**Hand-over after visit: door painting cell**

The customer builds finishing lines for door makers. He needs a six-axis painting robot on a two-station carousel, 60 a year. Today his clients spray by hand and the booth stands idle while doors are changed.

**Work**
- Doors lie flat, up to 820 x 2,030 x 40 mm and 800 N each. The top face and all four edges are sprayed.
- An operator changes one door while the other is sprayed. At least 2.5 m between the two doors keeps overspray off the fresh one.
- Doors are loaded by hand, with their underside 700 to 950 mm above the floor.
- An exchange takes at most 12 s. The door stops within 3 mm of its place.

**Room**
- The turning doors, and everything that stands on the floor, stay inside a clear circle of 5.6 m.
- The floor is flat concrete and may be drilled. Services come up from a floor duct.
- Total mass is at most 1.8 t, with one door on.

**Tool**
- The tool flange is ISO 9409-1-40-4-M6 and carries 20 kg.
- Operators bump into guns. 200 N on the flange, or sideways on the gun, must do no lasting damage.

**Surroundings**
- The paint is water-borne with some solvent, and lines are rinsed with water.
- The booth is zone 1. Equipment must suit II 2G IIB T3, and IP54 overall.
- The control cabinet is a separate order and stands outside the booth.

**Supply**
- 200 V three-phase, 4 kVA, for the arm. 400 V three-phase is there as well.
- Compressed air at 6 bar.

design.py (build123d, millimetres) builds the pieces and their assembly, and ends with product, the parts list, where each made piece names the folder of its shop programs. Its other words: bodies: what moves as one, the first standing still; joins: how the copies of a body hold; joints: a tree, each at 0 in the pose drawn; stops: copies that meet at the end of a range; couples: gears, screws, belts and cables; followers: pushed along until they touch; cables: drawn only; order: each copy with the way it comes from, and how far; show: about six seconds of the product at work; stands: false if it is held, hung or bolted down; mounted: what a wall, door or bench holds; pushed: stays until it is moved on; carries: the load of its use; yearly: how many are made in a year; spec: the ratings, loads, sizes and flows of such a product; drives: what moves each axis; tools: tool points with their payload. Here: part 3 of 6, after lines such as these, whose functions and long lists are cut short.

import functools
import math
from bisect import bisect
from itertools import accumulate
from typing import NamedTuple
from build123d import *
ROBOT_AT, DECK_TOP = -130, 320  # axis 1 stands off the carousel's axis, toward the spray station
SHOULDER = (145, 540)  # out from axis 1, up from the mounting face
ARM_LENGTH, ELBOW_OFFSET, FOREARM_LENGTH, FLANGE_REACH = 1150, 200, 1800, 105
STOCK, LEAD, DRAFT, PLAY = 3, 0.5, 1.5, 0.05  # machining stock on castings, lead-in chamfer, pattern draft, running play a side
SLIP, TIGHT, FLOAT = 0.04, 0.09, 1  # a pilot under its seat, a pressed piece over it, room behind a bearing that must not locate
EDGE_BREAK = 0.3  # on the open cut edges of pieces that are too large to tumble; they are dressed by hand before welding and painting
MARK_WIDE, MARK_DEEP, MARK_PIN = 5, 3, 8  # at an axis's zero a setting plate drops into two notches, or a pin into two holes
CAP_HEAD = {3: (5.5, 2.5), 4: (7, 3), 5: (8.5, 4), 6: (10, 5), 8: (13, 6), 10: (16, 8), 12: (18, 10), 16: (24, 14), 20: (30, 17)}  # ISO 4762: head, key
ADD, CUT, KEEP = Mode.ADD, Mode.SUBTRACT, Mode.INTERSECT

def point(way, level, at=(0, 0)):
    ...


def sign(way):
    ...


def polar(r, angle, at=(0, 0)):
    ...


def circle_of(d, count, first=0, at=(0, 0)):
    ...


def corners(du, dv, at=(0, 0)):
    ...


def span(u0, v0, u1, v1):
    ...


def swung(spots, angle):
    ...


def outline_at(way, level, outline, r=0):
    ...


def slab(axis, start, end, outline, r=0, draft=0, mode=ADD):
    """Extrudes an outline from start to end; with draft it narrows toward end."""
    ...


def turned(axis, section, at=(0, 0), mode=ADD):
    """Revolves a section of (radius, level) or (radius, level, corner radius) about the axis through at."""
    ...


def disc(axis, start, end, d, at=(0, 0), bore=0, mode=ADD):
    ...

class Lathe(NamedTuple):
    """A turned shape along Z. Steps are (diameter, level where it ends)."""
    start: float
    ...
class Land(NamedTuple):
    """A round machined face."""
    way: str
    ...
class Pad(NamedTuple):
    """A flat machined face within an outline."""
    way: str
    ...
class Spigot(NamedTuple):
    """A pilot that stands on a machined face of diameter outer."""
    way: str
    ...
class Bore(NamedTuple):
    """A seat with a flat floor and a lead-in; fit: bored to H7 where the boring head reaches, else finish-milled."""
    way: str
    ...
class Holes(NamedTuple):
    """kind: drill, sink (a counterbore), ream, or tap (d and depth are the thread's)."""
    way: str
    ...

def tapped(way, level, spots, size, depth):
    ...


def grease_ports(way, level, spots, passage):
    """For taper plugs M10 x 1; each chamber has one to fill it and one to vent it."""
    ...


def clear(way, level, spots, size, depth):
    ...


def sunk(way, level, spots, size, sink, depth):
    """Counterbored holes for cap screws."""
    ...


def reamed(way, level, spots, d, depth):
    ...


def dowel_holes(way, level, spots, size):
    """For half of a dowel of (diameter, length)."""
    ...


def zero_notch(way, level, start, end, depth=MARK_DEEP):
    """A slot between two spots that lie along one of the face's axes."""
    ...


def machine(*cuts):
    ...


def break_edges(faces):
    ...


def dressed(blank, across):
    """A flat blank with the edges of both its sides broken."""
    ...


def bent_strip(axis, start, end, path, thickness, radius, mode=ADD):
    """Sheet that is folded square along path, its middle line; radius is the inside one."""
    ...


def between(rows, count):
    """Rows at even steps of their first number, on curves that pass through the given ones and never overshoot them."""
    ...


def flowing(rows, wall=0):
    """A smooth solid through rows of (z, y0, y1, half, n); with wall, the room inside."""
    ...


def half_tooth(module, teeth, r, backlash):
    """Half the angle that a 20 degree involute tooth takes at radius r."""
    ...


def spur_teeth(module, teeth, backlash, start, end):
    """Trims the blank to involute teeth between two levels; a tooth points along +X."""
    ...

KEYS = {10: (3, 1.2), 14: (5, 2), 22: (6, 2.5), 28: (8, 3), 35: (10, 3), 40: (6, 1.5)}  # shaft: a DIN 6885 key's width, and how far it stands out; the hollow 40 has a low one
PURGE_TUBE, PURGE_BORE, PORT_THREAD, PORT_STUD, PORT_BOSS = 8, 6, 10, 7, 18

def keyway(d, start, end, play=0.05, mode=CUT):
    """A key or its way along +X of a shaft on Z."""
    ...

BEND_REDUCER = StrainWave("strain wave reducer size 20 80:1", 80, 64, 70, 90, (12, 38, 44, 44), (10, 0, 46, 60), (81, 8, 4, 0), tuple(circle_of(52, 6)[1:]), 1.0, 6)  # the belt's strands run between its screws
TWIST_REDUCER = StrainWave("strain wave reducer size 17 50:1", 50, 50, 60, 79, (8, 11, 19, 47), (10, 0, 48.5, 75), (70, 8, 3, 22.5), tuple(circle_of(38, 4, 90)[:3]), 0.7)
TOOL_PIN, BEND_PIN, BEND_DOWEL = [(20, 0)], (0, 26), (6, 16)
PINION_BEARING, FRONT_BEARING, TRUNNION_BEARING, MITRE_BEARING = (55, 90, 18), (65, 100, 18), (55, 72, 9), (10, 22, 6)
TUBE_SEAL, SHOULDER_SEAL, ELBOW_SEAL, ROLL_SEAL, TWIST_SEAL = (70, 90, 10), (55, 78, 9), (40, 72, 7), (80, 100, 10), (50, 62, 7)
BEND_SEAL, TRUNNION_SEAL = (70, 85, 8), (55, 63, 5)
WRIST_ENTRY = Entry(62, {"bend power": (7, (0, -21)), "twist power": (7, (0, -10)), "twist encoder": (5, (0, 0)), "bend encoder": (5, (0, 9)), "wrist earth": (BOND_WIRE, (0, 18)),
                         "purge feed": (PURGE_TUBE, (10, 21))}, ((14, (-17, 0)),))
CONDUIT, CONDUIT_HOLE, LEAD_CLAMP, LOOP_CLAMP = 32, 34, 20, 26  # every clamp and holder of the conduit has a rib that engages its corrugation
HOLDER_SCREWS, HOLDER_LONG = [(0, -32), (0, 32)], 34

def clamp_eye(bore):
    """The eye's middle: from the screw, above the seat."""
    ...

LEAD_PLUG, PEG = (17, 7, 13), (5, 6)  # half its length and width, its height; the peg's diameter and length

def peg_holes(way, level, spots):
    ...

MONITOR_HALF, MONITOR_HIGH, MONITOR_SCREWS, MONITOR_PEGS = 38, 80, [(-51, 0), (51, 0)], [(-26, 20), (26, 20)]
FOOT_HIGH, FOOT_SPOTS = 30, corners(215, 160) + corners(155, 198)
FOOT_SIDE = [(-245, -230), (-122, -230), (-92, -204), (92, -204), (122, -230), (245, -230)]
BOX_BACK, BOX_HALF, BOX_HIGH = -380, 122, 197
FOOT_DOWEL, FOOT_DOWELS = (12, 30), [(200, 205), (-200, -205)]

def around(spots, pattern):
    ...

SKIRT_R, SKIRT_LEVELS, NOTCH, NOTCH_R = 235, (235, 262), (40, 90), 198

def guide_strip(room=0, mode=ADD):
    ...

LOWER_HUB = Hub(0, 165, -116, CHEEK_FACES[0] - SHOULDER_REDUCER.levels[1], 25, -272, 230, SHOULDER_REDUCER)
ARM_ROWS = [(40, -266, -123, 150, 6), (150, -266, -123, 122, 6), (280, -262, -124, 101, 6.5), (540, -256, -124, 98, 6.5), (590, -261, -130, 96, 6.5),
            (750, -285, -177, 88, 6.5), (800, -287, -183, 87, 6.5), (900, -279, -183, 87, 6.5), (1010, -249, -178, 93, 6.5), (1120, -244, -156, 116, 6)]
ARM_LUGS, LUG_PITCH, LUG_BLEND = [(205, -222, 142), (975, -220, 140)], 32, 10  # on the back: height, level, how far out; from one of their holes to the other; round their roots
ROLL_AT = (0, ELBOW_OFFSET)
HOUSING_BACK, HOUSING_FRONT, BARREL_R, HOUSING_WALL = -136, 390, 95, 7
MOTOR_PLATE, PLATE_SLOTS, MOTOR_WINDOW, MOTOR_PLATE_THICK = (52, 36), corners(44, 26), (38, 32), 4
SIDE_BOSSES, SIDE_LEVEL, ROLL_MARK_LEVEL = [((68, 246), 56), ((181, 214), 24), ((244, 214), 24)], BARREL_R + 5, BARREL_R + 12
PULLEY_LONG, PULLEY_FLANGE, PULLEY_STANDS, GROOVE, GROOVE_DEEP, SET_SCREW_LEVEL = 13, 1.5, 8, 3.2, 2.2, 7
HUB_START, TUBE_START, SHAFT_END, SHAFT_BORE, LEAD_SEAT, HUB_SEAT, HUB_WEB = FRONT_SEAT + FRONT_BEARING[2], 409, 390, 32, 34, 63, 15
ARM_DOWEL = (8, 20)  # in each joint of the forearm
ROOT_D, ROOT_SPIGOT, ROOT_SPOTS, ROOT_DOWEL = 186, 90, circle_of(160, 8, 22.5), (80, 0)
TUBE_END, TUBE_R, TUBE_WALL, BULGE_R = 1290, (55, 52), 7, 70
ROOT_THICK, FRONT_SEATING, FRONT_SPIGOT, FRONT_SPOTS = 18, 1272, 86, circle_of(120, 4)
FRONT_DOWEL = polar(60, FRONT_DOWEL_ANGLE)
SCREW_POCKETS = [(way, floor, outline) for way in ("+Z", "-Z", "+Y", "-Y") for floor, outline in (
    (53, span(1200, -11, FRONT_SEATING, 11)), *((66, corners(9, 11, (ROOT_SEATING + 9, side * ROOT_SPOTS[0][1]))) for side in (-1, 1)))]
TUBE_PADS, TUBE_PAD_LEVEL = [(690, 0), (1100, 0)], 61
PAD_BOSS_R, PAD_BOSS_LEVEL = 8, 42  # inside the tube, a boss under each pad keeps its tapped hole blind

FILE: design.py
@functools.cache
def tube_outside():
    rear, front = TUBE_R
    with BuildPart() as tube:
        turned("X", [(0, TUBE_START - STOCK), (ROOT_D / 2 - 6, TUBE_START - STOCK), (ROOT_D / 2 - 6, TUBE_START + 6), (ROOT_D / 2, TUBE_START + 6), (ROOT_D / 2, TUBE_START + ROOT_THICK + 2, 3), (66, TUBE_START + ROOT_THICK + 2, 4), (rear + 1, 500, 150), (front, 1215, 30),
                     (BULGE_R, 1262, 40), (BULGE_R, TUBE_END + STOCK), (0, TUBE_END + STOCK)])
        add([Rot(angle, 0, 0) * root_rib() for angle in range(0, 360, 45)])
        for spot in TUBE_PADS:
            slab("Z", 40, TUBE_PAD_LEVEL + 2, corners(30, 13, spot), r=8, draft=3)
        slab("Y", 70, ROLL_MARK_LEVEL, span(TUBE_START + 6, -14, TUBE_START + 40, 14), r=5, draft=3)  # zero mark
    return tube.part


def root_rib():
    with BuildPart() as rib:
        slab("Y", -6, 6, [(TUBE_START + 10, 50), (520, 50), (520, 53), (TUBE_START + 24, ROOT_D / 2 - 3), (TUBE_START + 10, ROOT_D / 2 - 3)])
    return rib.part


@functools.cache
def tube_room():
    rear, front = (r - TUBE_WALL for r in TUBE_R)
    with BuildPart() as room:
        turned("X", [(0, TUBE_START - 60), (41, TUBE_START - 60), (41, TUBE_START + 26), (rear + 2, TUBE_START + 45), (rear, 510), (front, 1240), (39, 1265), (39, TUBE_END + 60), (0, TUBE_END + 60)])
        for spot in TUBE_PADS:
            turned("Z", [(0, PAD_BOSS_LEVEL), (PAD_BOSS_R, PAD_BOSS_LEVEL, 2), (PAD_BOSS_R + 4, TUBE_R[1]), (0, TUBE_R[1])], spot, mode=CUT)
    return room.part

TUBE_CUTS = [
    Land("-X", TUBE_START, ROOT_D - 8, cored=82),
    Bore("-X", TUBE_START, ROOT_SPIGOT, 22, cored=82),
    clear("-X", TUBE_START, ROOT_SPOTS, 8, ROOT_THICK + 3),
    dowel_holes("-X", TUBE_START, [ROOT_DOWEL], ARM_DOWEL),
    dowel_holes("+X", TUBE_END, [FRONT_DOWEL], ARM_DOWEL),
    zero_notch("+Y", ROLL_MARK_LEVEL, (TUBE_START + 2, 0), (TUBE_START + 28, 0)),
    Land("+X", TUBE_END, 2 * BULGE_R + 4, cored=78),
    Bore("+X", TUBE_END, FRONT_SPIGOT, 8, cored=78),
    clear("+X", TUBE_END, FRONT_SPOTS, 8, TUBE_END - FRONT_SEATING),
    *[Pad("+Z", TUBE_PAD_LEVEL, corners(34, 17, spot)) for spot in TUBE_PADS],
    tapped("+Z", TUBE_PAD_LEVEL, TUBE_PADS, 6, 11),
    *[Pad(way, sign(way) * floor, outline, 4.2, 26) for way, floor, outline in SCREW_POCKETS],
]


def make_forearm_tube():
    with BuildPart() as tube:
        add(tube_outside())
        add(tube_room(), mode=CUT)
        machine(*TUBE_CUTS)
    return tube.part


# ================================================================ Wrist fork: the wrist's centre at the origin, axis 5 on Y
FORK_START, FORK_R, FORK_SIDE, FORK_GAP, FORK_THROAT, COVER_TAIL = TUBE_END - FOREARM_LENGTH, 54, 62, 48, -118, -331
BEND_MOTOR_AT, TWIST_MOTOR_AT = (-170, 0), (-260, 0)
WRIST_COVER_SPOTS, WRIST_COVER_HIGH, WRIST_COVER_WALL = [(x, z) for x in (-64, -326) for z in (-44, 44)], 29, 4
WRIST_COVER_SINK, WRIST_COVER_STOCK = 15, 2
HOSE_PAD, HOSE_PAD_LEVEL, HOSE_PAD_SPOTS = (-425, 0), 60, [(-437, 0), (-413, 0)]
BEND_OUTPUT = FORK_SIDE - BEND_REDUCER.levels[1]
# Under the left cover the motors' plugs and the earth screw stand in a row, between two windows for their leads
PLUG_ROW, PLUG_LANES, LEAD_WINDOWS = -293, dict(zip(WRIST_ENTRY.leads, range(-30, 31, 15))), [span(-360, -35, -318, 35), span(-268, -35, -224, 22)]
*FORK_PLUGS, FORK_EARTH = [(PLUG_ROW, z) for z in PLUG_LANES.values()]
# The purge tube ends under the right cover. Vents at the front of the motors' room join it to both covers' rooms, so that the air sweeps the wrist from its far end
FORK_FEED, FORK_VENTS = (-345, 0), [(-140, -41), (-140, 41)]
FORK_CORE, FORK_EYE, FORK_PILOT = WRIST_ENTRY.d - 2 * STOCK, TRUNNION_SEAL[1] - 2 * STOCK, 7


def stadium(grow=0):
    r = FORK_R + grow
    return [(x, z, r - 0.01) for x, z in span(COVER_TAIL - r, -r, r, r)]


@functools.cache
def fork_outside():
    with BuildPart() as fork:
        slab("Y", -FORK_SIDE - STOCK, FORK_SIDE + STOCK, stadium())
        loft([outline_at("X", -455, corners(50, 50), 46), outline_at("X", COVER_TAIL + 6, corners(58, 53), 18)])
        spigot = FORK_START - FORK_PILOT - STOCK
        turned("X", [(0, spigot), (FRONT_SPIGOT / 2 + STOCK, spigot), (FRONT_SPIGOT / 2 + STOCK, FORK_START - STOCK), (BULGE_R, FORK_START - STOCK), (BULGE_R, -478, 36), (50, -440), (0, -440)])
        slab("Z", -7, 7, span(-470, -FORK_SIDE + 2, -370, FORK_SIDE - 2))
        slab("Z", 40, HOSE_PAD_LEVEL + 2, corners(24, 15, HOSE_PAD), r=8, draft=3)
    return fork.part


@functools.cache
def fork_room():
    """The cored room for the two motors, and the throat."""
    with BuildPart() as room:
        slab("X", COVER_TAIL - 6, FORK_THROAT - 9, corners(FORK_SIDE - 9, FORK_R - 8), r=14)
        turned("X", [(0, FORK_START - 50), (FORK_CORE / 2, FORK_START - 50), (FORK_CORE / 2, -500), (42, -460), (42, COVER_TAIL), (0, COVER_TAIL)])
        for side, at in ((1, BEND_MOTOR_AT), (-1, TWIST_MOTOR_AT)):
            slab("Y", side * 40, side * (FORK_SIDE + 30), corners(*MOTOR_WINDOW, at), r=5)
        for window in LEAD_WINDOWS:
            slab("Y", 10, FORK_SIDE + 30, window, r=6)
        slab("Z", -FORK_R - 20, FORK_R + 20, span(FORK_THROAT + 2, -FORK_GAP + 2, FORK_R + 30, FORK_GAP - 2), r=10)
        disc("Y", -FORK_SIDE - 30, FORK_SIDE + 30, FORK_EYE)
    return room.part


def fork_side(way, motor):
    level = sign(way) * FORK_SIDE
    return [Pad(way, level, span(COVER_TAIL - FORK_R - 8, -FORK_R - 6, FORK_R + 6, FORK_R + 6)), tapped(way, level, WRIST_COVER_SPOTS + around([motor], PLATE_SLOTS), 4, 20),
            Holes(way, level, FORK_VENTS, PURGE_TUBE, 20)]


THROAT_CUTS = [Pad(way, -sign(way) * 0.5, span(FORK_THROAT, -FORK_GAP, FORK_R + 14, FORK_GAP), stock=FORK_R + 1) for way in ("+Z", "-Z")]
FORK_CUTS = [
    Pad("+Z", HOSE_PAD_LEVEL, corners(28, 19, HOSE_PAD)),
    tapped("+Z", HOSE_PAD_LEVEL, HOSE_PAD_SPOTS, 6, 12),
    *fork_side("+Y", BEND_MOTOR_AT),
    Bore("+Y", FORK_SIDE, BEND_REDUCER.body, FORK_SIDE - FORK_GAP + 1, cored=FORK_EYE),
    tapped("+Y", FORK_SIDE, BEND_REDUCER.case_spots(), 4, 16),
    peg_holes("+Y", FORK_SIDE, FORK_PLUGS),
    tapped("+Y", FORK_SIDE, [FORK_EARTH], 6, 11),
    zero_notch("+Z", FORK_R, (0, FORK_GAP - 4), (0, FORK_SIDE - 3), 5),
    *fork_side("-Y", TWIST_MOTOR_AT),
    Holes("-Y", -FORK_SIDE, [FORK_FEED], PURGE_TUBE, 24),
    Bore("-Y", -FORK_SIDE, TRUNNION_BEARING[1], TRUNNION_BEARING[2] + FLOAT, cored=FORK_EYE),
    Bore("-Y", -FORK_SIDE + TRUNNION_BEARING[2] + FLOAT, TRUNNION_SEAL[1], TRUNNION_SEAL[2] + 4, cored=FORK_EYE),
    Spigot("-X", FORK_START, FRONT_SPIGOT - SLIP, FORK_PILOT, 2 * BULGE_R + 4),
    Bore("-X", FORK_START - FORK_PILOT, WRIST_ENTRY.d, 26, cored=FORK_CORE, fit=False),
    tapped("-X", FORK_START, FRONT_SPOTS, 8, 25),
    dowel_holes("-X", FORK_START, [FRONT_DOWEL], ARM_DOWEL),
]


def make_wrist_fork():
    with BuildPart() as fork:
        add(fork_outside())
        add(fork_room(), mode=CUT)
        machine(*THROAT_CUTS)
        throat = fork.edges().filter_by_position(Axis.X, FORK_THROAT - PLAY, FORK_R + PLAY).filter_by_position(Axis.Y, -FORK_GAP - PLAY, FORK_GAP + PLAY)
        chamfer(throat.filter_by(lambda edge: abs(edge.center().Z) > FORK_R - PLAY or edge.center().X > FORK_EYE / 2 + PLAY), EDGE_BREAK)  # its rim
        machine(*FORK_CUTS)
    return fork.part


def cover_dome(wall):
    with BuildPart() as dome:
        with BuildSketch(Plane.XY.offset(-WRIST_COVER_STOCK)):
            with Locations((COVER_TAIL / 2, 0)):
                SlotCenterToCenter(-COVER_TAIL, 2 * (FORK_R - wall))
        extrude(amount=WRIST_COVER_STOCK + WRIST_COVER_HIGH - wall, taper=2)
        fillet(dome.faces().sort_by(Axis.Z)[-1].edges(), 11 - wall)
    return dome.part


def cover_room():
    with BuildPart() as room:
        add(cover_dome(WRIST_COVER_WALL))
        for x, z in WRIST_COVER_SPOTS:  # bosses
            slab("Z", -WRIST_COVER_STOCK, WRIST_COVER_HIGH, corners(5.5, 11, (x, z + math.copysign(5.5, z))), r=5.4, mode=CUT)
        slab("Z", -WRIST_COVER_STOCK, -24, stadium(-WRIST_COVER_WALL - 1))  # core print
    return room.part


WRIST_COVER_CUTS = [Pad("-Z", 0, span(COVER_TAIL - FORK_R - 6, -FORK_R - 6, FORK_R + 6, FORK_R + 6), stock=WRIST_COVER_STOCK), *sunk("+Z", WRIST_COVER_HIGH, WRIST_COVER_SPOTS, 4, WRIST_COVER_SINK, WRIST_COVER_HIGH)]


def make_wrist_cover():
    with BuildPart() as cover:
        add(cover_dome(0))
        add(cover_room(), mode=CUT)
        machine(*WRIST_COVER_CUTS)
    return cover.part


# ================================================================ Bend housing: axis 5 on Y, axis 6 on X
BEND_HALF, BEND_R, NOSE_HALF, MITRE_ROOM = FORK_GAP - 1.5, 51, 46, 32
TWIST_OUTPUT = FLANGE_REACH - 20
NOSE_FACE, TWIST_DEEP = TWIST_OUTPUT - TWIST_REDUCER.levels[2], 29
BEND_OUTLINE = [(-BEND_R, -BEND_R, 50), (24, -BEND_R, 30), (42, -41, 12), (56, -NOSE_HALF, 3), (NOSE_FACE, -NOSE_HALF, 0)]
BEND_OUTLINE += [(x, -z, r) for x, z, r in BEND_OUTLINE[::-1]]
NOSE_SPOTS, TRUNNION_SPOTS, BEND_SCREW_SEAT, TRUNNION_START = corners(34, 34), circle_of(43, 6, 30), -18, 24
# The five M6 at 6.6 kN hold 129 N m by friction, and the dowel 220 more; the drive's peak is 96, and a knock of 200 N on the gun 117.
# One lip seal runs on the reducer's case and one on the trunnion, so that paint and rinsing water reach neither bearing. The mitre gears' room has a plug to fill it and one to vent it.
MITRE_PORTS = [grease_ports(way, sign(way) * BEND_R, [(0, 0)], BEND_R - MITRE_ROOM / 2 + 6) for way in ("+Z", "-Z")]  # midway between the output's screws
BEND_CUTS = [
    Bore("+Y", BEND_HALF, *BEND_SEAL[1:]),
    Bore("+Y", BEND_HALF - BEND_SEAL[2], BEND_REDUCER.body + 2, BEND_HALF - BEND_SEAL[2] - BEND_OUTPUT - 10, fit=False),
    Bore("+Y", BEND_OUTPUT + 10, BEND_REDUCER.output, 10),
    Bore("-Y", -BEND_HALF, MITRE_ROOM, BEND_HALF + MITRE_ROOM / 2 + 1),
    dowel_holes("+Y", BEND_OUTPUT, [(BEND_PIN[0], -BEND_PIN[1])], BEND_DOWEL),
    *sunk("-Y", -BEND_HALF, BEND_REDUCER.output_spots, BEND_REDUCER.output_screw, BEND_HALF + BEND_SCREW_SEAT, BEND_HALF + BEND_OUTPUT),
    tapped("-Y", -BEND_HALF, TRUNNION_SPOTS, 4, 11),
    zero_notch("+Y", BEND_HALF, (0, BEND_R - MARK_DEEP), (0, BEND_R + 5), 12),
    Bore("+X", NOSE_FACE, TWIST_REDUCER.body, TWIST_DEEP),
    Bore("+X", NOSE_FACE - TWIST_DEEP, MITRE_ROOM - 2, NOSE_FACE - TWIST_DEEP, fit=False),
    tapped("+X", NOSE_FACE, TWIST_REDUCER.case_spots(), 3, 9),
    tapped("+X", NOSE_FACE, NOSE_SPOTS, 4, 11),
]


def make_bend_housing():
    with BuildPart() as housing:
        slab("Y", -BEND_HALF, BEND_HALF, BEND_OUTLINE)
        machine(*BEND_CUTS, *MITRE_PORTS)
    return housing.part


def make_bore_plug():
    """Keeps paint out of an output screw's counterbore."""
    with BuildPart() as part:
        Lathe(-5, [(CAP_HEAD[BEND_REDUCER.output_screw][0] + 1 + TIGHT, 0)]).build()
    return part.part


# The cap is piloted on the reducer's flange, and its seal runs on the tool flange's boss. Its zero notch lines up with the tool pin.
NOSE_LONG, NOSE_WALL, NOSE_RECESS, NOSE_SINK, NOSE_OUTLINE = 28, 2, 11.5, 7, [(*spot, 17) for spot in corners(NOSE_HALF - 1, NOSE_HALF - 1)]
NOSE_CUTS = [Bore("-Z", 0, TWIST_REDUCER.flange, NOSE_RECESS), Bore("-Z", NOSE_RECESS, TWIST_SEAL[1], NOSE_LONG - NOSE_WALL - NOSE_RECESS),
             Bore("+Z", NOSE_LONG, TWIST_SEAL[0] + 4, NOSE_WALL + 1, fit=False), *sunk("+Z", NOSE_LONG, NOSE_SPOTS, 4, NOSE_SINK, NOSE_LONG), zero_notch("+Z", NOSE_LONG, (34, 0), (NOSE_HALF + 3, 0))]


def make_nose_cap():
    with BuildPart() as cap:
        slab("Z", 0, NOSE_LONG, NOSE_OUTLINE)
        machine(*NOSE_CUTS)
    return cap.part


# The trunnion carries the housing's right side and the mitre shaft; Z runs to the right from the wrist's centre
TRUNNION_END = FORK_SIDE + 5
TRUNNION = Lathe(TRUNNION_START, [(MITRE_ROOM - SLIP, BEND_HALF), (TRUNNION_BEARING[0], FORK_SIDE), (59, TRUNNION_END)],
                 [(MITRE_BEARING[1], TRUNNION_START + MITRE_BEARING[2]), (18, TRUNNION_END - MITRE_BEARING[2]), (MITRE_BEARING[1], TRUNNION_END)])
TRUNNION_CUTS = sunk("+Z", TRUNNION_END, TRUNNION_SPOTS, 4, 4.5, TRUNNION_END - BEND_HALF)
PULLEY_LEVEL = FORK_SIDE + PULLEY_STANDS
MITRE_SHAFT = Lathe(10, [(MITRE_BEARING[0], TRUNNION_END), (13, PULLEY_LEVEL), (MITRE_BEARING[0], PULLEY_LEVEL + PULLEY_LONG)])
KEY_LONG, MITRE_KEYS = 10, (MITRE_SHAFT.start + 2, PULLEY_LEVEL + 1)  # where each begins
KEY_FLOOR = MITRE_BEARING[0] / 2 + KEYS[MITRE_BEARING[0]][1] - KEYS[MITRE_BEARING[0]][0]
KEY_SEATS = [Pad("+X", KEY_FLOOR, corners(KEYS[MITRE_BEARING[0]][0] / 2, KEY_LONG / 2, (0, start + KEY_LONG / 2)), 1.49, 2) for start in MITRE_KEYS]
# One gear lies against the mitre shaft's bearing, the other against a spacer on the reducer's shoulder, which is faced to suit the mesh
SPACER_LEVELS = (TRUNNION_START, TWIST_OUTPUT - TWIST_REDUCER.shaft[2])
MITRE_SPACER = Lathe(SPACER_LEVELS[0], [(18, SPACER_LEVELS[1])], [(TWIST_REDUCER.shaft[0] + 0.2, SPACER_LEVELS[1])])
MITRE_MODULE, MITRE_TEETH, MITRE_FACE, MITRE_SCREW_LEVEL = 1.25, 20, 5, 19
MITRE_SCREW = tapped("+X", 10, [(0, MITRE_SCREW_LEVEL)], 4, 5.5)


def make_trunnion():
    with BuildPart() as trunnion:
        TRUNNION.build()
        machine(*TRUNNION_CUTS)
    return trunnion.part


def make_mitre_shaft():
    with BuildPart() as shaft:
        MITRE_SHAFT.build()
        machine(*KEY_SEATS)
    return shaft.part


def make_mitre_key():
    with BuildPart() as key:
        slab("X", KEY_FLOOR, KEY_FLOOR + KEYS[MITRE_BEARING[0]][0], KEY_SEATS[0].outline, r=KEY_SEATS[0].r)
    return key.part


def make_mitre_spacer():
    with BuildPart() as spacer:
        MITRE_SPACER.build()
        keyway(TWIST_REDUCER.shaft[0], *SPACER_LEVELS)  # it slides on over the key
    return spacer.part


def make_mitre_gear():
    """A stock mitre gear, with the apex of its cones at the origin."""
    cone, slant = MITRE_MODULE * MITRE_TEETH / math.sqrt(2), Vector(1, 0, 1).normalized()
    out, small = Vector(1, 0, -1).normalized(), 1 - MITRE_FACE / cone
    heights = [MITRE_MODULE * k for k in (-1.5, -0.7, 0, 0.5, 1)]
    flank = [(h, (cone + h) * half_tooth(MITRE_MODULE, MITRE_TEETH * math.sqrt(2), cone + h, 0.08)) for h in heights]
    heel = [slant * cone + out * h + Vector(0, side * w, 0) for side in (1, -1) for h, w in flank[::side]]
    root = slant * cone - out * 1.25 * MITRE_MODULE
    tooth = Solid.make_loft([Wire.make_polygon([p * k for p in heel]) for k in (small + 0.01, 0.99)], ruled=True)
    with BuildPart() as gear:
        turned("Z", [(5, root.Z * small + 0.5), (root.X * small - 0.5, root.Z * small + 0.5), (root.X * small, root.Z * small), (root.X, root.Z), (10, root.Z + root.X - 10),
                     (10, TRUNNION_START - 0.5), (6.7, TRUNNION_START - 0.5), (6.7, TRUNNION_START), (5, TRUNNION_START)])
        with PolarLocations(0, MITRE_TEETH):
            add(tooth)
        keyway(MITRE_BEARING[0], 0, TRUNNION_START)
        machine(MITRE_SCREW._replace(kind="sink"))
    return gear.part


# Its face is ISO 9409-1-40-4-M6
TOOL_SPOTS = circle_of(40, 4, 45)
FLANGE_BACK = TWIST_OUTPUT - FLANGE_REACH
TOOL_FLANGE, TOOL_DOWEL = Lathe(FLANGE_BACK - 3, [(TWIST_REDUCER.output_bore() - SLIP, FLANGE_BACK), (TWIST_SEAL[0], 0)]), (6, 28)
TOOL_FLANGE_CUTS = [Bore("+Z", 0, 25, 6), tapped("+Z", 0, TOOL_SPOTS, 6, 13), reamed("+Z", 0, TOOL_PIN, TOOL_DOWEL[0], 1 - FLANGE_BACK), *sunk("+Z", 0, TWIST_REDUCER.output_spots, 5, 5.5, -FLANGE_BACK)]


def make_tool_flange():
    with BuildPart() as flange:
        TOOL_FLANGE.build()
        machine(*TOOL_FLANGE_CUTS)
    return flange.part


# ================================================================ Spray tool: the flange's face on x = 0
BRACKET_THICK, BRACKET_BACK, BRACKET_BEND = 10, 46, 20  # 200 N sideways on the gun bend it with 96 MPa
BRACKET_OUTLINE = [(0, -32), (38, -32, 6), (52, -4), (52, 40, 5), (64, 40, 5), (64, 30), (194, 30), (194, 112, 40), (234, 194, 60), (316, 254, 60), (472, 294, 8), (472, 340, 8),
                   (312, 340, 120), (188, 312, 120), (86, 245, 120), (38, 118, 8), (0, 118)]
BRACKET_WINDOW, TOOL_CUFF, CUFF_SCREWS, CUFF_BORE = (100, 113, 80), (120, -14), [(-45, 0), (45, 0)], 44
HEAD_SPOTS, HEAD_THICK = [(396, 290), (396, 328), (458, 304), (458, 328)], 6
HEAD_OUTLINE = [(374, 388), (384, 250), (390, 214), (414, 160), (440, 116), (540, 130), (536, 290), (480, 336), (466, 388)]
GUN_AT, VALVE_SPOTS, FILTER_AT, BLOCK_SCREWS, BLOCK_SIZE = (480, 262), [(488, 223), (494, 184), (420, 364)], (488, 148), [(-25, 0), (25, 0)], (44, 18, 40)
BRACKET_CUTS = [tapped("-Z", 0, around([TOOL_CUFF], CUFF_SCREWS), 5, BRACKET_THICK + 2), tapped("-Y", BRACKET_BACK, HEAD_SPOTS, 6, BRACKET_THICK + 2),
                clear("-X", 0, TOOL_SPOTS, 6, BRACKET_THICK), Holes("-X", 0, TOOL_PIN, 6.2, BRACKET_THICK)]
HEAD_EARTH = (412, 240)
HEAD_CUTS = [clear("+Y", BRACKET_BACK, HEAD_SPOTS, 6, HEAD_THICK), clear("+Y", BRACKET_BACK, around([GUN_AT, *VALVE_SPOTS, FILTER_AT], BLOCK_SCREWS), 5, HEAD_THICK),
             tapped("-Y", BRACKET_BACK - HEAD_THICK, [HEAD_EARTH], 6, HEAD_THICK + 2)]
BLOCK_HOLES = tapped("-Y", 0, BLOCK_SCREWS, 5, 10)
# Push-in fittings on each block's rear face, as (y, z)
FITTING = (9, 10)
GUN_PORTS = dict(atomising=(16, -11), fan=(16, 0), trigger=(16, 11), rinse=(32, -11), paint=(32, 0), back=(32, 11))
VALVE_PORTS, FILTER_PORTS = dict(line=(16, -6), pilot=(16, 6), gun=(32, 0)), dict(inlet=(16, 0), outlet=(32, 0))


def bracket_blank():
    middle = BRACKET_BACK + BRACKET_THICK / 2
    with BuildPart() as blank:
        bent_strip("Z", -40, 350, [(BRACKET_THICK / 2, -30), (BRACKET_THICK / 2, middle), (500, middle)], BRACKET_THICK, BRACKET_BEND)
        slab("Y", -40, 60, BRACKET_OUTLINE, mode=KEEP)
        bent_strip("X", BRACKET_OUTLINE[5][0], BRACKET_OUTLINE[6][0], [(middle, 34), (middle, BRACKET_THICK / 2), (-56, BRACKET_THICK / 2)], BRACKET_THICK, BRACKET_BEND)
        slab("X", 0, BRACKET_THICK, [(-40, 10), (20, 118), (-40, 118)], mode=CUT)
        disc("Y", BRACKET_BACK, BRACKET_BACK + BRACKET_THICK, BRACKET_WINDOW[2], BRACKET_WINDOW[:2], mode=CUT)
        disc("Z", 0, BRACKET_THICK, CUFF_BORE, TOOL_CUFF, mode=CUT)
    return blank.part


def make_tool_bracket():
    with BuildPart() as bracket:
        add(bracket_blank())
        sides = bracket.faces().filter_by(lambda face: face.area > BRACKET_THICK * face.outer_wire().length / 2)  # all but the narrow faces that the laser cuts
        chamfer(sides.edges() & (bracket.faces() - sides).edges(), EDGE_BREAK)
        machine(*BRACKET_CUTS)
    return bracket.part


def make_head_plate():
    with BuildPart() as plate:
        slab("Y", BRACKET_BACK - HEAD_THICK, BRACKET_BACK, HEAD_OUTLINE, r=6)
        machine(*HEAD_CUTS)
    return plate.part


def valve_block(ports, wide=BLOCK_SIZE[1]):
    long, _, high = BLOCK_SIZE
    slab("X", -long, long, span(0, -wide, high, wide), r=4)
    for spot in ports.values():
        disc("X", -long - FITTING[1], -long, FITTING[0], spot)
    machine(BLOCK_HOLES)


def make_paint_valve():
    with BuildPart() as valve:
        valve_block(VALVE_PORTS)
        disc("X", BLOCK_SIZE[0], BLOCK_SIZE[0] + 10, 30, (BLOCK_SIZE[2] / 2, 0))
    return valve.part


def make_spray_gun():
    long, _, high = BLOCK_SIZE
    with BuildPart() as gun:
        valve_block(GUN_PORTS)
        turned("X", [(0, long), (14, long), (14, long + 6), (19, long + 6), (19, long + 32, 5), (8, long + 36), (5, long + 44), (0, long + 44)], (high / 2, 0))
    return gun.part


def make_paint_filter():
    with BuildPart() as part:
        valve_block(FILTER_PORTS, 11)
        slab("X", BLOCK_SIZE[0], BLOCK_SIZE[0] + 8, circle_of(20, 6, 0, (BLOCK_SIZE[2] / 2, 0)))  # the cap over its screen
    return part.part


def make_hose_cuff():
    with BuildPart() as cuff:
        slab("Z", 0, 4, corners(52, 39), r=24)
        disc("Z", 4, 26, 76)
        disc("Z", 0, 26, CUFF_BORE, mode=CUT)
        disc("Z", 6, 26, 70.5, mode=CUT)
        machine(clear("+Z", 4, CUFF_SCREWS, 5, 4))
    return cuff.part


# On the fork, in its coordinates
HANGER_THICK, HANGER_FACE, HANGER_CUFF = 6, -336, (188, -42)
HANGER_PLAN = [(-449, -18, 6), (-401, -18, 6), (-401, 62, 20), (-354, 135), (HANGER_FACE, 135), (HANGER_FACE, 241), (-388, 241, 10), (-449, 60, 20)]
HANGER_CUTS = [tapped("+X", HANGER_FACE, around([HANGER_CUFF], CUFF_SCREWS + HOLDER_SCREWS), 5, HANGER_THICK + 2)]


def make_hose_hanger():
    top, front = HOSE_PAD_LEVEL + HANGER_THICK / 2, HANGER_FACE - HANGER_THICK / 2
    with BuildPart() as hanger:
        bent_strip("Y", -30, 270, [(-460, top), (front, top), (front, -100)], HANGER_THICK, 6)
        slab("Z", -110, 80, HANGER_PLAN, mode=KEEP)
        disc("X", HANGER_FACE - HANGER_THICK, HANGER_FACE, CONDUIT_HOLE, HANGER_CUFF, mode=CUT)
        machine(clear("-Z", HOSE_PAD_LEVEL, HOSE_PAD_SPOTS, 6, HANGER_THICK), *HANGER_CUTS)
    return hanger.part


# ================================================================ Fabric cover: closed bags and sleeves, each gathered to a cuff that grips its link
CLOTH, CUFF_GRIP, FOLD_HIGH, FOLDS = 1.5, 0.3, 7, ((6, 7), (10, -4))  # each set of folds: how many all round, and how far they wind
SHOULDER_SEAM, ELBOW_SEAM, SEAM_GAP, WRIST_SEAM = -88, -110, 3, 1150  # levels on Y; the last on X
SHOULDER_OPENING, ELBOW_OPENING, SLEEVE_HOLE = 314, 408, 48
HARNESS_OUT, CONDUIT_IN, CONDUIT_OUT = (-122, 382), (-70, 332), 126  # in the hoods' flat sides; above axis 4
HOOD_LID = [(-400, 320), (115, 320), (165, 303), (200, 268), (400, 268), (400, 900), (-400, 900)]  # over the turret's right half, under the arm
WHOLE_SIDE = span(-700, -700, 700, 1500)
# Rows from the cuff onward: x, y, z, tilt about Y, then the radius every 30 degrees
TURRET_HOOD = [
    (0, 0, 253, 0, 250, 265, 265, 265, 250, 245, 245, 245, 245, 245, 245, 245),
    (0, 0, 295, 0, 245, 265, 260, 270, 290, 260, 235, 230, 230, 225, 225, 230),
    (0, 10, 350, 0, 260, 225, 280, 285, 295, 265, 220, 215, 200, 195, 205, 250),
    (30, 20, 430, 0, 270, 235, 290, 260, 275, 265, 215, 210, 170, 150, 180, 285),
    (60, 20, 540, 0, 275, 280, 335, 305, 295, 305, 270, 245, 170, 150, 180, 295),
    (60, 0, 665, 0, 235, 180, 205, 190, 230, 240, 205, 215, 150, 135, 150, 245),
    (130, -90, 750, 0, 135, 130, 95, 75, 70, 70, 70, 70, 70, 70, 70, 105),
    (170, -190, 830, 0, 70, 70, 70, 70, 70, 70, 70, 70, 70, 70, 70, 70),
]
SHOULDER_SLEEVE = [
    (-30, -210, 598, 0, 155, 140, 105, 90, 95, 100, 100, 110, 110, 135, 195, 195),
    (-10, -205, 480, 0, 140, 135, 110, 95, 110, 115, 105, 110, 110, 140, 190, 160),
    (0, -200, 350, 0, 110, 125, 105, 90, 105, 130, 115, 130, 120, 145, 175, 130),
    (0, -195, 230, 0, 115, 148, 155, 120, 115, 135, 120, 135, 125, 120, 150, 135),
    (0, -195, 120, 0, 145, 170, 170, 145, 160, 180, 145, 160, 125, 105, 130, 160),
    (0, -195, 0, 0, 185, 210, 175, 150, 175, 210, 190, 195, 120, 110, 120, 190),
    (0, -195, -120, 0, 140, 170, 165, 150, 165, 170, 140, 155, 120, 105, 125, 155),
    (0, -195, -185, 0, 60, 70, 110, 120, 110, 70, 60, 60, 85, 95, 85, 60),
]
ARM_SLEEVE = [
    (-30, -210, 602, 0, 155, 140, 100, 85, 90, 100, 100, 110, 110, 135, 195, 195),
    (-30, -220, 720, 0, 155, 135, 90, 75, 85, 95, 95, 105, 105, 130, 165, 175),
    (-10, -220, 850, 0, 145, 125, 90, 80, 90, 110, 110, 115, 105, 110, 135, 145),
    (20, -200, 980, 0, 200, 175, 125, 110, 135, 195, 150, 155, 115, 110, 130, 175),
    (10, -190, 1100, 0, 215, 230, 160, 140, 170, 250, 210, 190, 130, 105, 130, 190),
    (0, -180, 1220, 0, 200, 225, 150, 125, 150, 230, 200, 195, 135, 115, 135, 195),
    (0, -165, 1320, 0, 135, 150, 110, 95, 110, 155, 135, 135, 135, 120, 135, 135),
    (0, -140, 1375, 0, 60, 60, 55, 55, 55, 60, 60, 60, 55, 55, 55, 60),
]
ELBOW_HOOD = [
    (390, 0, 200, 90, 140, 135, 135, 135, 140, 150, 155, 150, 150, 150, 150, 150),
    (170, 0, 195, 62, 220, 175, 145, 165, 165, 205, 205, 200, 180, 160, 175, 215),
    (40, 0, 140, 38, 290, 245, 225, 240, 290, 275, 325, 310, 200, 170, 190, 275),
    (0, 0, 0, 20, 270, 220, 195, 225, 250, 225, 215, 260, 210, 175, 190, 265),
    (20, 0, -150, 4, 185, 160, 130, 150, 200, 185, 175, 215, 195, 165, 165, 190),
    (50, -60, -300, -8, 110, 110, 115, 130, 115, 110, 115, 115, 105, 100, 100, 105),
    (70, -130, -440, -13, 85, 85, 85, 85, 85, 85, 85, 85, 85, 85, 85, 85),
    (90, -200, -540, -13, 65, 65, 65, 65, 65, 65, 65, 65, 65, 65, 65, 65),
]
FOREARM_SLEEVE = [
    (WRIST_SEAM - 1, 30, 0, 90, 95, 130, 155, 125, 110, 115, 110, 100, 105, 100, 95, 85),
    (950, 10, 0, 90, 105, 105, 100, 100, 105, 115, 120, 120, 120, 115, 110, 105),
    (700, 0, 0, 90, 130, 130, 125, 125, 120, 120, 125, 130, 135, 125, 120, 125),
    (HOUSING_FRONT + SEAM_GAP, 0, 0, 90, 143, 143, 143, 143, 143, 143, 145, 150, 150, 143, 143, 143),
]
WRIST_SLEEVE = [
    (WRIST_SEAM, *FOREARM_SLEEVE[0][1:]),
    (1290, 50, 0, 104, 85, 110, 150, 175, 140, 105, 95, 105, 130, 140, 125, 100),
    (1420, 50, 0, 120, 95, 115, 175, 225, 200, 105, 105, 105, 155, 155, 140, 100),
    (1560, 40, 0, 140, 135, 170, 255, 180, 120, 110, 115, 125, 160, 150, 170, 135),
]


def girth(radii, angle):
    """The radius at angle of the smooth ring through evenly spaced radii."""
    count = len(radii)
    return sum(r * math.cos(k * math.radians(angle - 360 * j / count)) * (2 if 0 < k < count / 2 else 1) for j, r in enumerate(radii) for k in range(count // 2 + 1)) / count


def folded(rows, wall=0, hem=0):
    """The cloth's face through rows, and its two rims. The inner face lies wall further in, at the cuff too, and stops hem short of the last row."""
    runs = [0, *accumulate(math.dist(a[:3], b[:3]) + max(abs(v - u) for u, v in zip(a[4:], b[4:])) / 2 for a, b in zip(rows, rows[1:]))]
    rings, angles, grid = list(between([(run / runs[-1], *row) for run, row in zip(runs, rows)], 4 * len(rows))), range(0, 361, 6), []
    onward = math.copysign(1, (Pos(*rows[0][:3]) * Rot(0, rows[0][3], 0) * Plane.XY).to_local_coords(Vector(*rows[1][:3])).Z)
    for (run, x, y, z, tilt, *radii), level in zip(rings, [wall, *[0] * (len(rings) - 2), -hem]):
        plane = Pos(x, y, z) * Rot(0, tilt, 0) * Plane.XY
        ring = [girth(radii, a) + FOLD_HIGH * sum(1 + math.sin(count * math.radians(a) + wind * run) for count, wind in FOLDS) / 2 for a in angles]
        grid.append([plane.from_local_coords((*polar(r + CLOTH - wall, a), onward * level)) for r, a in zip(ring, angles)])
    face = Face.make_surface_from_array_of_points(grid, tol=3, min_deg=3)
    return face, *(Wire([edge]) for edge in face.edges().sort_by_distance(rows[0][:3]) if (edge @ 0 - edge @ 1).length < 0.01)


def sleeve(rows):
    """Gathered flat across its first row, and open at the last."""
    (outside, cuff, hem), (inside, inner_cuff, inner_hem) = folded(rows), folded(rows, CLOTH)
    add(Solid(Shell([outside, inside, Face(cuff), Face(inner_cuff), Face(hem, [inner_hem])])))


def filled(rows, seam, way, side, wall):
    face, *rims = folded(rows, wall, wall)
    with BuildPart() as form:
        add(Solid(Shell([face, *map(Face, rims)])))
        slab("Y", seam - sign(way) * wall, seam + sign(way) * 400, [(x, z - wall) for x, z in side], mode=CUT)
    return form.part


def bag(rows, seam, way, side=WHOLE_SIDE):
    """Closed all round, with a flat side at seam that looks along way."""
    add(filled(rows, seam, way, side, 0))
    add(filled(rows, seam, way, side, CLOTH), mode=CUT)


def opening(seam, d, at):
    disc("Y", seam - 6, seam + 6, d, at, mode=CUT)


def lug_window(z, y, out):
    slab("X", 40 - out, -250, corners(33, 25, (y, z)), r=12, mode=CUT)

def make_turret_hood():
    with BuildPart() as hood:
        bag(TURRET_HOOD, SHOULDER_SEAM, "-Y", HOOD_LID)
        opening(SHOULDER_SEAM, SHOULDER_OPENING, SHOULDER)
        opening(SHOULDER_SEAM, SLEEVE_HOLE + 12, HARNESS_OUT)
        guide_strip(2, CUT)
        disc("Z", *SKIRT_LEVELS, 2 * (SKIRT_R - 1), mode=CUT)
        slab("Z", *SKIRT_LEVELS, [(0, 0), *(polar(SKIRT_R + 21, angle) for angle in range(NOTCH[0] - 10, NOTCH[1] + 11, 10))], mode=CUT)
    return hood.part


def make_shoulder_sleeve():
    with BuildPart() as part:
        bag(SHOULDER_SLEEVE, SHOULDER_SEAM - SEAM_GAP, "+Y")
        opening(SHOULDER_SEAM, SHOULDER_OPENING, (0, 0))
        lug_window(*ARM_LUGS[0])
        disc("Y", LOWER_HUB.back, -400, SLEEVE_HOLE + 12, mode=CUT)
        add(flowing(ARM_ROWS, CUFF_GRIP), mode=CUT)
    return part.part


def make_arm_sleeve():
    with BuildPart() as part:
        bag(ARM_SLEEVE, ELBOW_SEAM - SEAM_GAP, "+Y")
        opening(ELBOW_SEAM, ELBOW_OPENING, (0, ARM_LENGTH))
        lug_window(*ARM_LUGS[1])
        add(flowing(ARM_ROWS, CUFF_GRIP), mode=CUT)
    return part.part


def make_elbow_hood():
    with BuildPart() as hood:
        bag(ELBOW_HOOD, ELBOW_SEAM, "-Y")
        opening(ELBOW_SEAM, ELBOW_OPENING, (0, 0))
        opening(ELBOW_SEAM, SLEEVE_HOLE, CONDUIT_IN)
        disc("X", HOUSING_FRONT - 5, HOUSING_FRONT, 2 * (BARREL_R + 2 - CUFF_GRIP), ROLL_AT, mode=CUT)
        disc("X", HOUSING_FRONT - 5, HOUSING_FRONT, CONDUIT_HOLE, polar(CONDUIT_OUT, 90, ROLL_AT), mode=CUT)
    return hood.part


def forearm_cloth(rows, *notches):
    """The two forearm sleeves stand cuff to cuff. The rear one's hem is open, so that it turns round the conduit."""
    reach, high = clamp_eye(CONDUIT)
    with BuildPart() as part:
        sleeve(rows)
        disc("X", WRIST_SEAM - 5, WRIST_SEAM + 5, 2 * TUBE_R[1], mode=CUT)
        disc("X", WRIST_SEAM - 5, WRIST_SEAM + 5, SLEEVE_HOLE - 8, (reach, TUBE_PAD_LEVEL + high), mode=CUT)
        for outline in notches:
            slab("Z", -300, 300, outline, mode=CUT)
    return part.part


def make_forearm_sleeve():
    return forearm_cloth(FOREARM_SLEEVE)


def make_wrist_sleeve():
    """Its hem is caught back on the hose's hanger."""
    face = FOREARM_LENGTH + HANGER_FACE + 2
    return forearm_cloth(WRIST_SLEEVE, [(face, 140, 30), (face + 190, 60), (face + 300, 60), (face + 300, 350), (face, 350)])


# ================================================================ Carousel: its axis on Z, the floor at z = 0, the stations along X
PLATE, RIB_THICK, FRAME_R, FRAME_WALL, FRAME_TOP, DECK_THICK = 20, 10, 470, 8, 470, 25
OUTRIGGERS, OUTRIGGER_R, FOOT_WIDE = [-48 + 90 * k for k in range(4)], 840, 150
ANCHOR_SPOTS = [spot for angle in OUTRIGGERS for spot in swung([(800, -45), (800, 45), (525, -60), (525, 60)], angle)]
JACK_SPOTS = [spot for angle in OUTRIGGERS for spot in swung([(735, -45), (735, 45)], angle)]
FRAME_WINDOW, WINDOW_CORNER = (330, 440, 35), 25  # sill, head, half its angle
DECK_SPOTS, DECK_HOLE, DECK_RIBS = [(ROBOT_AT - x, -y) for x, y in FOOT_SPOTS], (330, -170), (-110, 110)
SKIM = 1  # milled off after welding: under the robot's foot, and from both seats of the slewing bearing
DECK_LEVELS, DECK_GAP = (DECK_TOP + SKIM - DECK_THICK, DECK_TOP + SKIM), 0.4
DECK_DOWELS = [(ROBOT_AT - x, -y) for x, y in FOOT_DOWELS]
# The carousel's terminal box hangs outside the drum, under the rear window, and leaves the deck free for the robot's plugs
TERMINALS_LEVEL, TERMINAL_BOX, TERMINAL_SCREWS, DECK_EARTH = 200, (100, 75, 80), corners(82, 84), (400, -80)
BOX_BRACKET, BOX_BRACKET_THICK = (102, 96, FRAME_R + 15), 5  # half its width and height, and its face
GLAND_LONG, GLAND_LEVEL = 18, 32
MONITOR_AT = (215, -280)  # the purge monitor stands on the deck, beside the robot's connector box
# The side that each gland looks to, and its place along that side: the carousel's leads, the two earths, the purge monitor's lead, and the four cables from the cabinet
TERMINAL_GLANDS = {**{name: ("-X", 28 * (k - 2)) for k, name in enumerate(("motor", "brake", "encoder", "first", "second"))}, "frame": ("+Y", -50), "base": ("+Y", -20), "monitor": ("+Y", 10),
                   **{name: ("-Y", 32 * (k - 1.5)) for k, name in enumerate(("supply", "brake supply", "signals", "earth"))}}
SLEW_MODULE, SLEW_TEETH, SLEW_BACKLASH, DRIVE_ANGLE = 6, (23, 176), 0.2, -82
DRIVE_AT, DRIVE_SPOTS = polar(SLEW_MODULE * sum(SLEW_TEETH) / 2, DRIVE_ANGLE), circle_of(130, 4, 45)
SEAT_TOP = FRAME_TOP + PLATE
SLEW_LAND = Land("+Z", SEAT_TOP - SKIM, 2 * FRAME_R + 26, stock=SKIM)
SLEW_RADII, SLEW_HIGH, SLEW_STEP = (415, 472), 50, 10
INNER_SPOTS, OUTER_SPOTS = circle_of(872, 20, 9), circle_of(994, 20)
# Two dowels locate the slewing bearing, and a bored seat the gearmotor's pilot; all three are cut in one set-up on the weldment
SLEW_DOWEL, SLEW_DOWELS, DRIVE_PILOT = (12, 30), circle_of(872, 2, -72), 70
SENSOR_PLACES, BRUSH_PLACE = [(600, -70), (650, -70)], (513, -69)  # radius, angle
RING_TOP, RING_R, RING_HOLE, TONGUE, SKIRT = 620, 725, 900, (800, 150), (5, 80)
RING_UNDER, HUB_RING = RING_TOP - PLATE, (40, 51)
RING_HOLES, RIB_AT, RIB_HIGH = corners(75, 570) + corners(75, 665), 122, 30
END_PLATE, CARRIER_SPOTS = span(-TONGUE[1], 465, TONGUE[1], 650), [(side * y, z) for side in (-1, 1) for y, z in ((126, 489), (126, 557), (101, 626))]
CARRIER_LEVEL, CARRIER_TUBE, BEAM_TUBE, BEAM_AT, BEAM_LONG = 530, (200, 120, 5), (120, 120, 4), 1810, 2560
CARRIER_START, CARRIER_TOP, GUSSET_AT = TONGUE[0] + 2 * PLATE, CARRIER_LEVEL + CARRIER_TUBE[1] / 2, 72
POST_TUBE, POST_LONG, BAR_TUBE, BAR_LONG = (30, 30, 3), 200, (30, 20, 2), 420
BAR_POSTS, PLAIN_POSTS = (930, 190, -660), (440, -70, -880)
DOOR, DOOR_AT = (820, 2030, 40), (-1860, 60)


JACK_HOLES = tapped("+Z", PLATE, JACK_SPOTS, 16, PLATE + 4)


def floor_blank():
    with BuildPart() as blank:
        disc("Z", 0, PLATE, 1110, bore=700)
        for angle in OUTRIGGERS:
            slab("Z", 0, PLATE, swung(span(450, -FOOT_WIDE / 2, OUTRIGGER_R, FOOT_WIDE / 2), angle), r=10)
        machine(Holes("+Z", PLATE, ANCHOR_SPOTS, 20, PLATE))
    return blank.part


def make_floor_plate():
    with BuildPart() as plate:
        add(floor_blank())
        break_edges(plate.faces().filter_by(Axis.Z))
        machine(JACK_HOLES)
    return plate.part


def make_frame_drum():
    """Rolled from one plate and drawn shut round the deck before its seam, along +Y, is welded."""
    sill, head, half = FRAME_WINDOW
    with BuildPart() as drum:
        disc("Z", PLATE, FRAME_TOP, 2 * FRAME_R, bore=2 * (FRAME_R - FRAME_WALL))
        with BuildSketch(Plane.XZ):
            with Locations((FRAME_R, (sill + head) / 2)):
                Rectangle(40, head - sill)
        window = revolve(axis=Axis.Z, revolution_arc=2 * half, mode=Mode.PRIVATE)
        window = window.fillet(WINDOW_CORNER, window.edges().filter_by(GeomType.LINE).sort_by(SortBy.LENGTH)[:4])
        add([Rot(0, 0, middle - half) * window for middle in (0, 180)], mode=CUT)
        chamfer(drum.edges(Select.NEW), EDGE_BREAK)
    return drum.part


DECK_PAD = Pad("+Z", DECK_TOP, span(ROBOT_AT - FOOT_SIDE[-1][0] - 4, FOOT_SIDE[0][1] - 4, ROBOT_AT - BOX_BACK + 8, 4 - FOOT_SIDE[0][1]), 30, SKIM)
DECK_CUTS = [tapped("+Z", DECK_TOP, DECK_SPOTS, 20, DECK_THICK + 5), dowel_holes("+Z", DECK_TOP, DECK_DOWELS, FOOT_DOWEL),
             tapped("+Z", DECK_LEVELS[1], around([DECK_HOLE], HOLDER_SCREWS), 5, 11), tapped("+Z", DECK_LEVELS[1], [DECK_EARTH], 6, 12),
             tapped("+Z", DECK_LEVELS[1], around([MONITOR_AT], MONITOR_SCREWS), 5, 11), Holes("+Z", DECK_LEVELS[1], around([MONITOR_AT], MONITOR_PEGS), PEG[0], DECK_THICK)]


def deck_blank():
    with BuildPart() as blank:
        disc("Z", *DECK_LEVELS, 2 * (FRAME_R - FRAME_WALL) - DECK_GAP)
        disc("Z", *DECK_LEVELS, CONDUIT_HOLE, DECK_HOLE, mode=CUT)
    return blank.part


def make_deck():
    with BuildPart() as deck:
        add(deck_blank())
        machine(DECK_PAD, *DECK_CUTS)
    return deck.part


def gland_mouth(name):
    way, place = TERMINAL_GLANDS[name]
    return point(way, sign(way) * (TERMINAL_BOX["XY".index(way[-1])] + GLAND_LONG), (place, GLAND_LEVEL))


def make_terminal_box():
    long, wide, high = TERMINAL_BOX
    with BuildPart() as box:
        for x, y in TERMINAL_SCREWS[2:]:
            slab("Z", 0, 4, corners(10, y + 8, (x, 0)), r=6)
        slab("Z", 0, high - 16, corners(long, wide), r=8)
        slab("Z", high - 16, high, corners(long + 1, wide + 1), r=9)  # lid, and its screws
        with Locations((0, 0, high + 1)), Locations(*corners(long - 11, wide - 11)):
            Cylinder(5, 2)
        for name, (way, place) in TERMINAL_GLANDS.items():
            slab(way[-1], 0, gland_mouth(name).dot(point(way, 1)), circle_of(24, 6, 0, (place, GLAND_LEVEL)))
        machine(clear("+Z", 4, TERMINAL_SCREWS, 5, 4))
    return box.part


BOX_BRACKET_CUTS = [tapped("+X", BOX_BRACKET[2], around([(0, TERMINALS_LEVEL)], TERMINAL_SCREWS), 5, BOX_BRACKET_THICK + 2)]


def make_box_bracket():
    """Its two legs are welded to the drum."""
    half, high, face = BOX_BRACKET
    foot, web = math.sqrt(FRAME_R ** 2 - (half - BOX_BRACKET_THICK / 2) ** 2), face - BOX_BRACKET_THICK / 2
    with BuildPart() as bracket:
        bent_strip("Z", TERMINALS_LEVEL - high, TERMINALS_LEVEL + high, [(foot, -half), (web, -half), (web, half), (foot, half)], BOX_BRACKET_THICK, 5)
        machine(*BOX_BRACKET_CUTS)
    return bracket.part


def deck_rib_blank():
    """Stiffens the deck under the robot's foot; it is welded to the deck, and at both ends to the drum and the floor plate."""
    half, top = math.sqrt((FRAME_R - FRAME_WALL) ** 2 - (DECK_RIBS[1] + RIB_THICK / 2) ** 2) - DECK_GAP / 2, DECK_LEVELS[0]
    with BuildPart() as rib:
        slab("Y", -RIB_THICK / 2, RIB_THICK / 2, [(-half, PLATE), (-360, PLATE), (-280, 170, 40), (280, 170, 40), (360, PLATE), (half, PLATE), (half, top), (-half, top)])
    return rib.part


def make_deck_rib():
    return dressed(deck_rib_blank(), Axis.Y)


def outrigger_blank():
    with BuildPart() as blank:
        slab("Y", -PLATE / 2, PLATE / 2, [(FRAME_R, PLATE), (OUTRIGGER_R - 5, PLATE), (OUTRIGGER_R - 5, 95), (600, 330), (FRAME_R, 330)])
        slab("Y", -PLATE / 2, PLATE / 2, [(532, 62), (780, 62), (648, 195), (532, 195)], r=6, mode=CUT)
    return blank.part


def make_outrigger():
    return dressed(outrigger_blank(), Axis.Y)


GUARD_THICK, GUARD_HALF, GUARD_HIGH, GUARD_REACH, GUARD_SPOTS = 2, 82, 67, (-64, 83), [(0, -94), (0, 94)]  # from the pinion, X outward
SEAT_CUTS = [tapped("+Z", SLEW_LAND.level, INNER_SPOTS, 12, PLATE + 4), Holes("+Z", SEAT_TOP, [polar(*place) for place in (*SENSOR_PLACES, BRUSH_PLACE)], 12, PLATE + 4, "tap", 1),
             tapped("+Z", SEAT_TOP, around([DRIVE_AT], swung(GUARD_SPOTS, DRIVE_ANGLE)), 6, 12), clear("+Z", SEAT_TOP, around([DRIVE_AT], DRIVE_SPOTS), 8, PLATE)]
SEAT_FITS = [Bore("+Z", SEAT_TOP, DRIVE_PILOT, PLATE + 1, DRIVE_AT, DRIVE_PILOT - 2 * STOCK), *(Bore("+Z", SLEW_LAND.level, SLEW_DOWEL[0], SLEW_DOWEL[1] / 2 + 1, spot) for spot in SLEW_DOWELS)]


def seat_blank():
    with BuildPart() as seat:
        disc("Z", FRAME_TOP, SEAT_TOP, 2 * FRAME_R + 20)
        slab("Z", FRAME_TOP, SEAT_TOP, swung(span(380, -110, math.hypot(*DRIVE_AT) + 88, 160), DRIVE_ANGLE), r=20)
        disc("Z", FRAME_TOP, SEAT_TOP, 2 * SLEW_RADII[0] - 4, mode=CUT)
        disc("Z", FRAME_TOP, SEAT_TOP, DRIVE_PILOT - 2 * STOCK, DRIVE_AT, mode=CUT)
        for spot in OUTER_SPOTS[15:17]:  # the ways for the two outer screws that stand over the tongue
            disc("Z", FRAME_TOP, SEAT_TOP, 22, spot, mode=CUT)
    return seat.part


def make_bearing_seat():
    with BuildPart() as seat:
        add(seat_blank())
        machine(SLEW_LAND)
        milled = (SLEW_LAND.d / 2, DRIVE_PILOT / 2 - STOCK)  # the land's step and the gearmotor's seat
        rims = seat.faces().filter_by(Axis.Z).edges()
        chamfer([edge for edge in rims if edge.geom_type != GeomType.CIRCLE or round(edge.radius, 1) not in milled], EDGE_BREAK)
        machine(*SEAT_FITS, *SEAT_CUTS)
    return seat.part


def make_slewing_inner():
    bore, race = SLEW_RADII
    with BuildPart() as ring:
        turned("Z", [(bore, 0), (race - PLAY, 0), (race - PLAY, 24), (race + 6, 24), (race + 6, 36), (race - PLAY, 36), (race - PLAY, SLEW_HIGH), (bore, SLEW_HIGH)])
        machine(clear("+Z", SLEW_HIGH, INNER_SPOTS, 12, SLEW_HIGH), dowel_holes("-Z", 0, SLEW_DOWELS, SLEW_DOWEL))
    return ring.part


def make_slewing_outer():
    race, top = SLEW_RADII[1], SLEW_STEP + SLEW_HIGH
    with BuildPart() as ring:
        disc("Z", SLEW_STEP, top, SLEW_MODULE * (SLEW_TEETH[1] + 2), bore=2 * race)
        disc("Z", 24 - PLAY, 36 + PLAY, 2 * (race + 6 + PLAY), mode=CUT)
        spur_teeth(SLEW_MODULE, SLEW_TEETH[1], SLEW_BACKLASH, SLEW_STEP, top)
        machine(*sunk("-Z", SLEW_STEP, OUTER_SPOTS, 12, 13, SLEW_HIGH))
    return ring.part


# The worm gearmotor hangs from its output flange, z = 0
DRIVE_SHAFT, DRIVE_SHOULDER, SLEW_PINION_HIGH, DRIVE_MOTOR = 28, PLATE + SLEW_STEP + 2, 46, (-63, -76)
DRIVE_HOLES = tapped("+Z", 0, DRIVE_SPOTS, 8, 14)
DRIVE_BOX, DRIVE_GLANDS, DRIVE_GLAND_END = (-250, DRIVE_MOTOR[1]), [(-274, -152), (-226, -152)], -146
DRIVE_ENCODER, DRIVE_ENCODER_END = (-385, DRIVE_MOTOR[1]), 32  # the encoder's own gland, on the drum's side of the fan cowl
DRIVE_END = tapped("+Z", DRIVE_SHOULDER + SLEW_PINION_HIGH - 1, [(0, 0)], 10, 22)
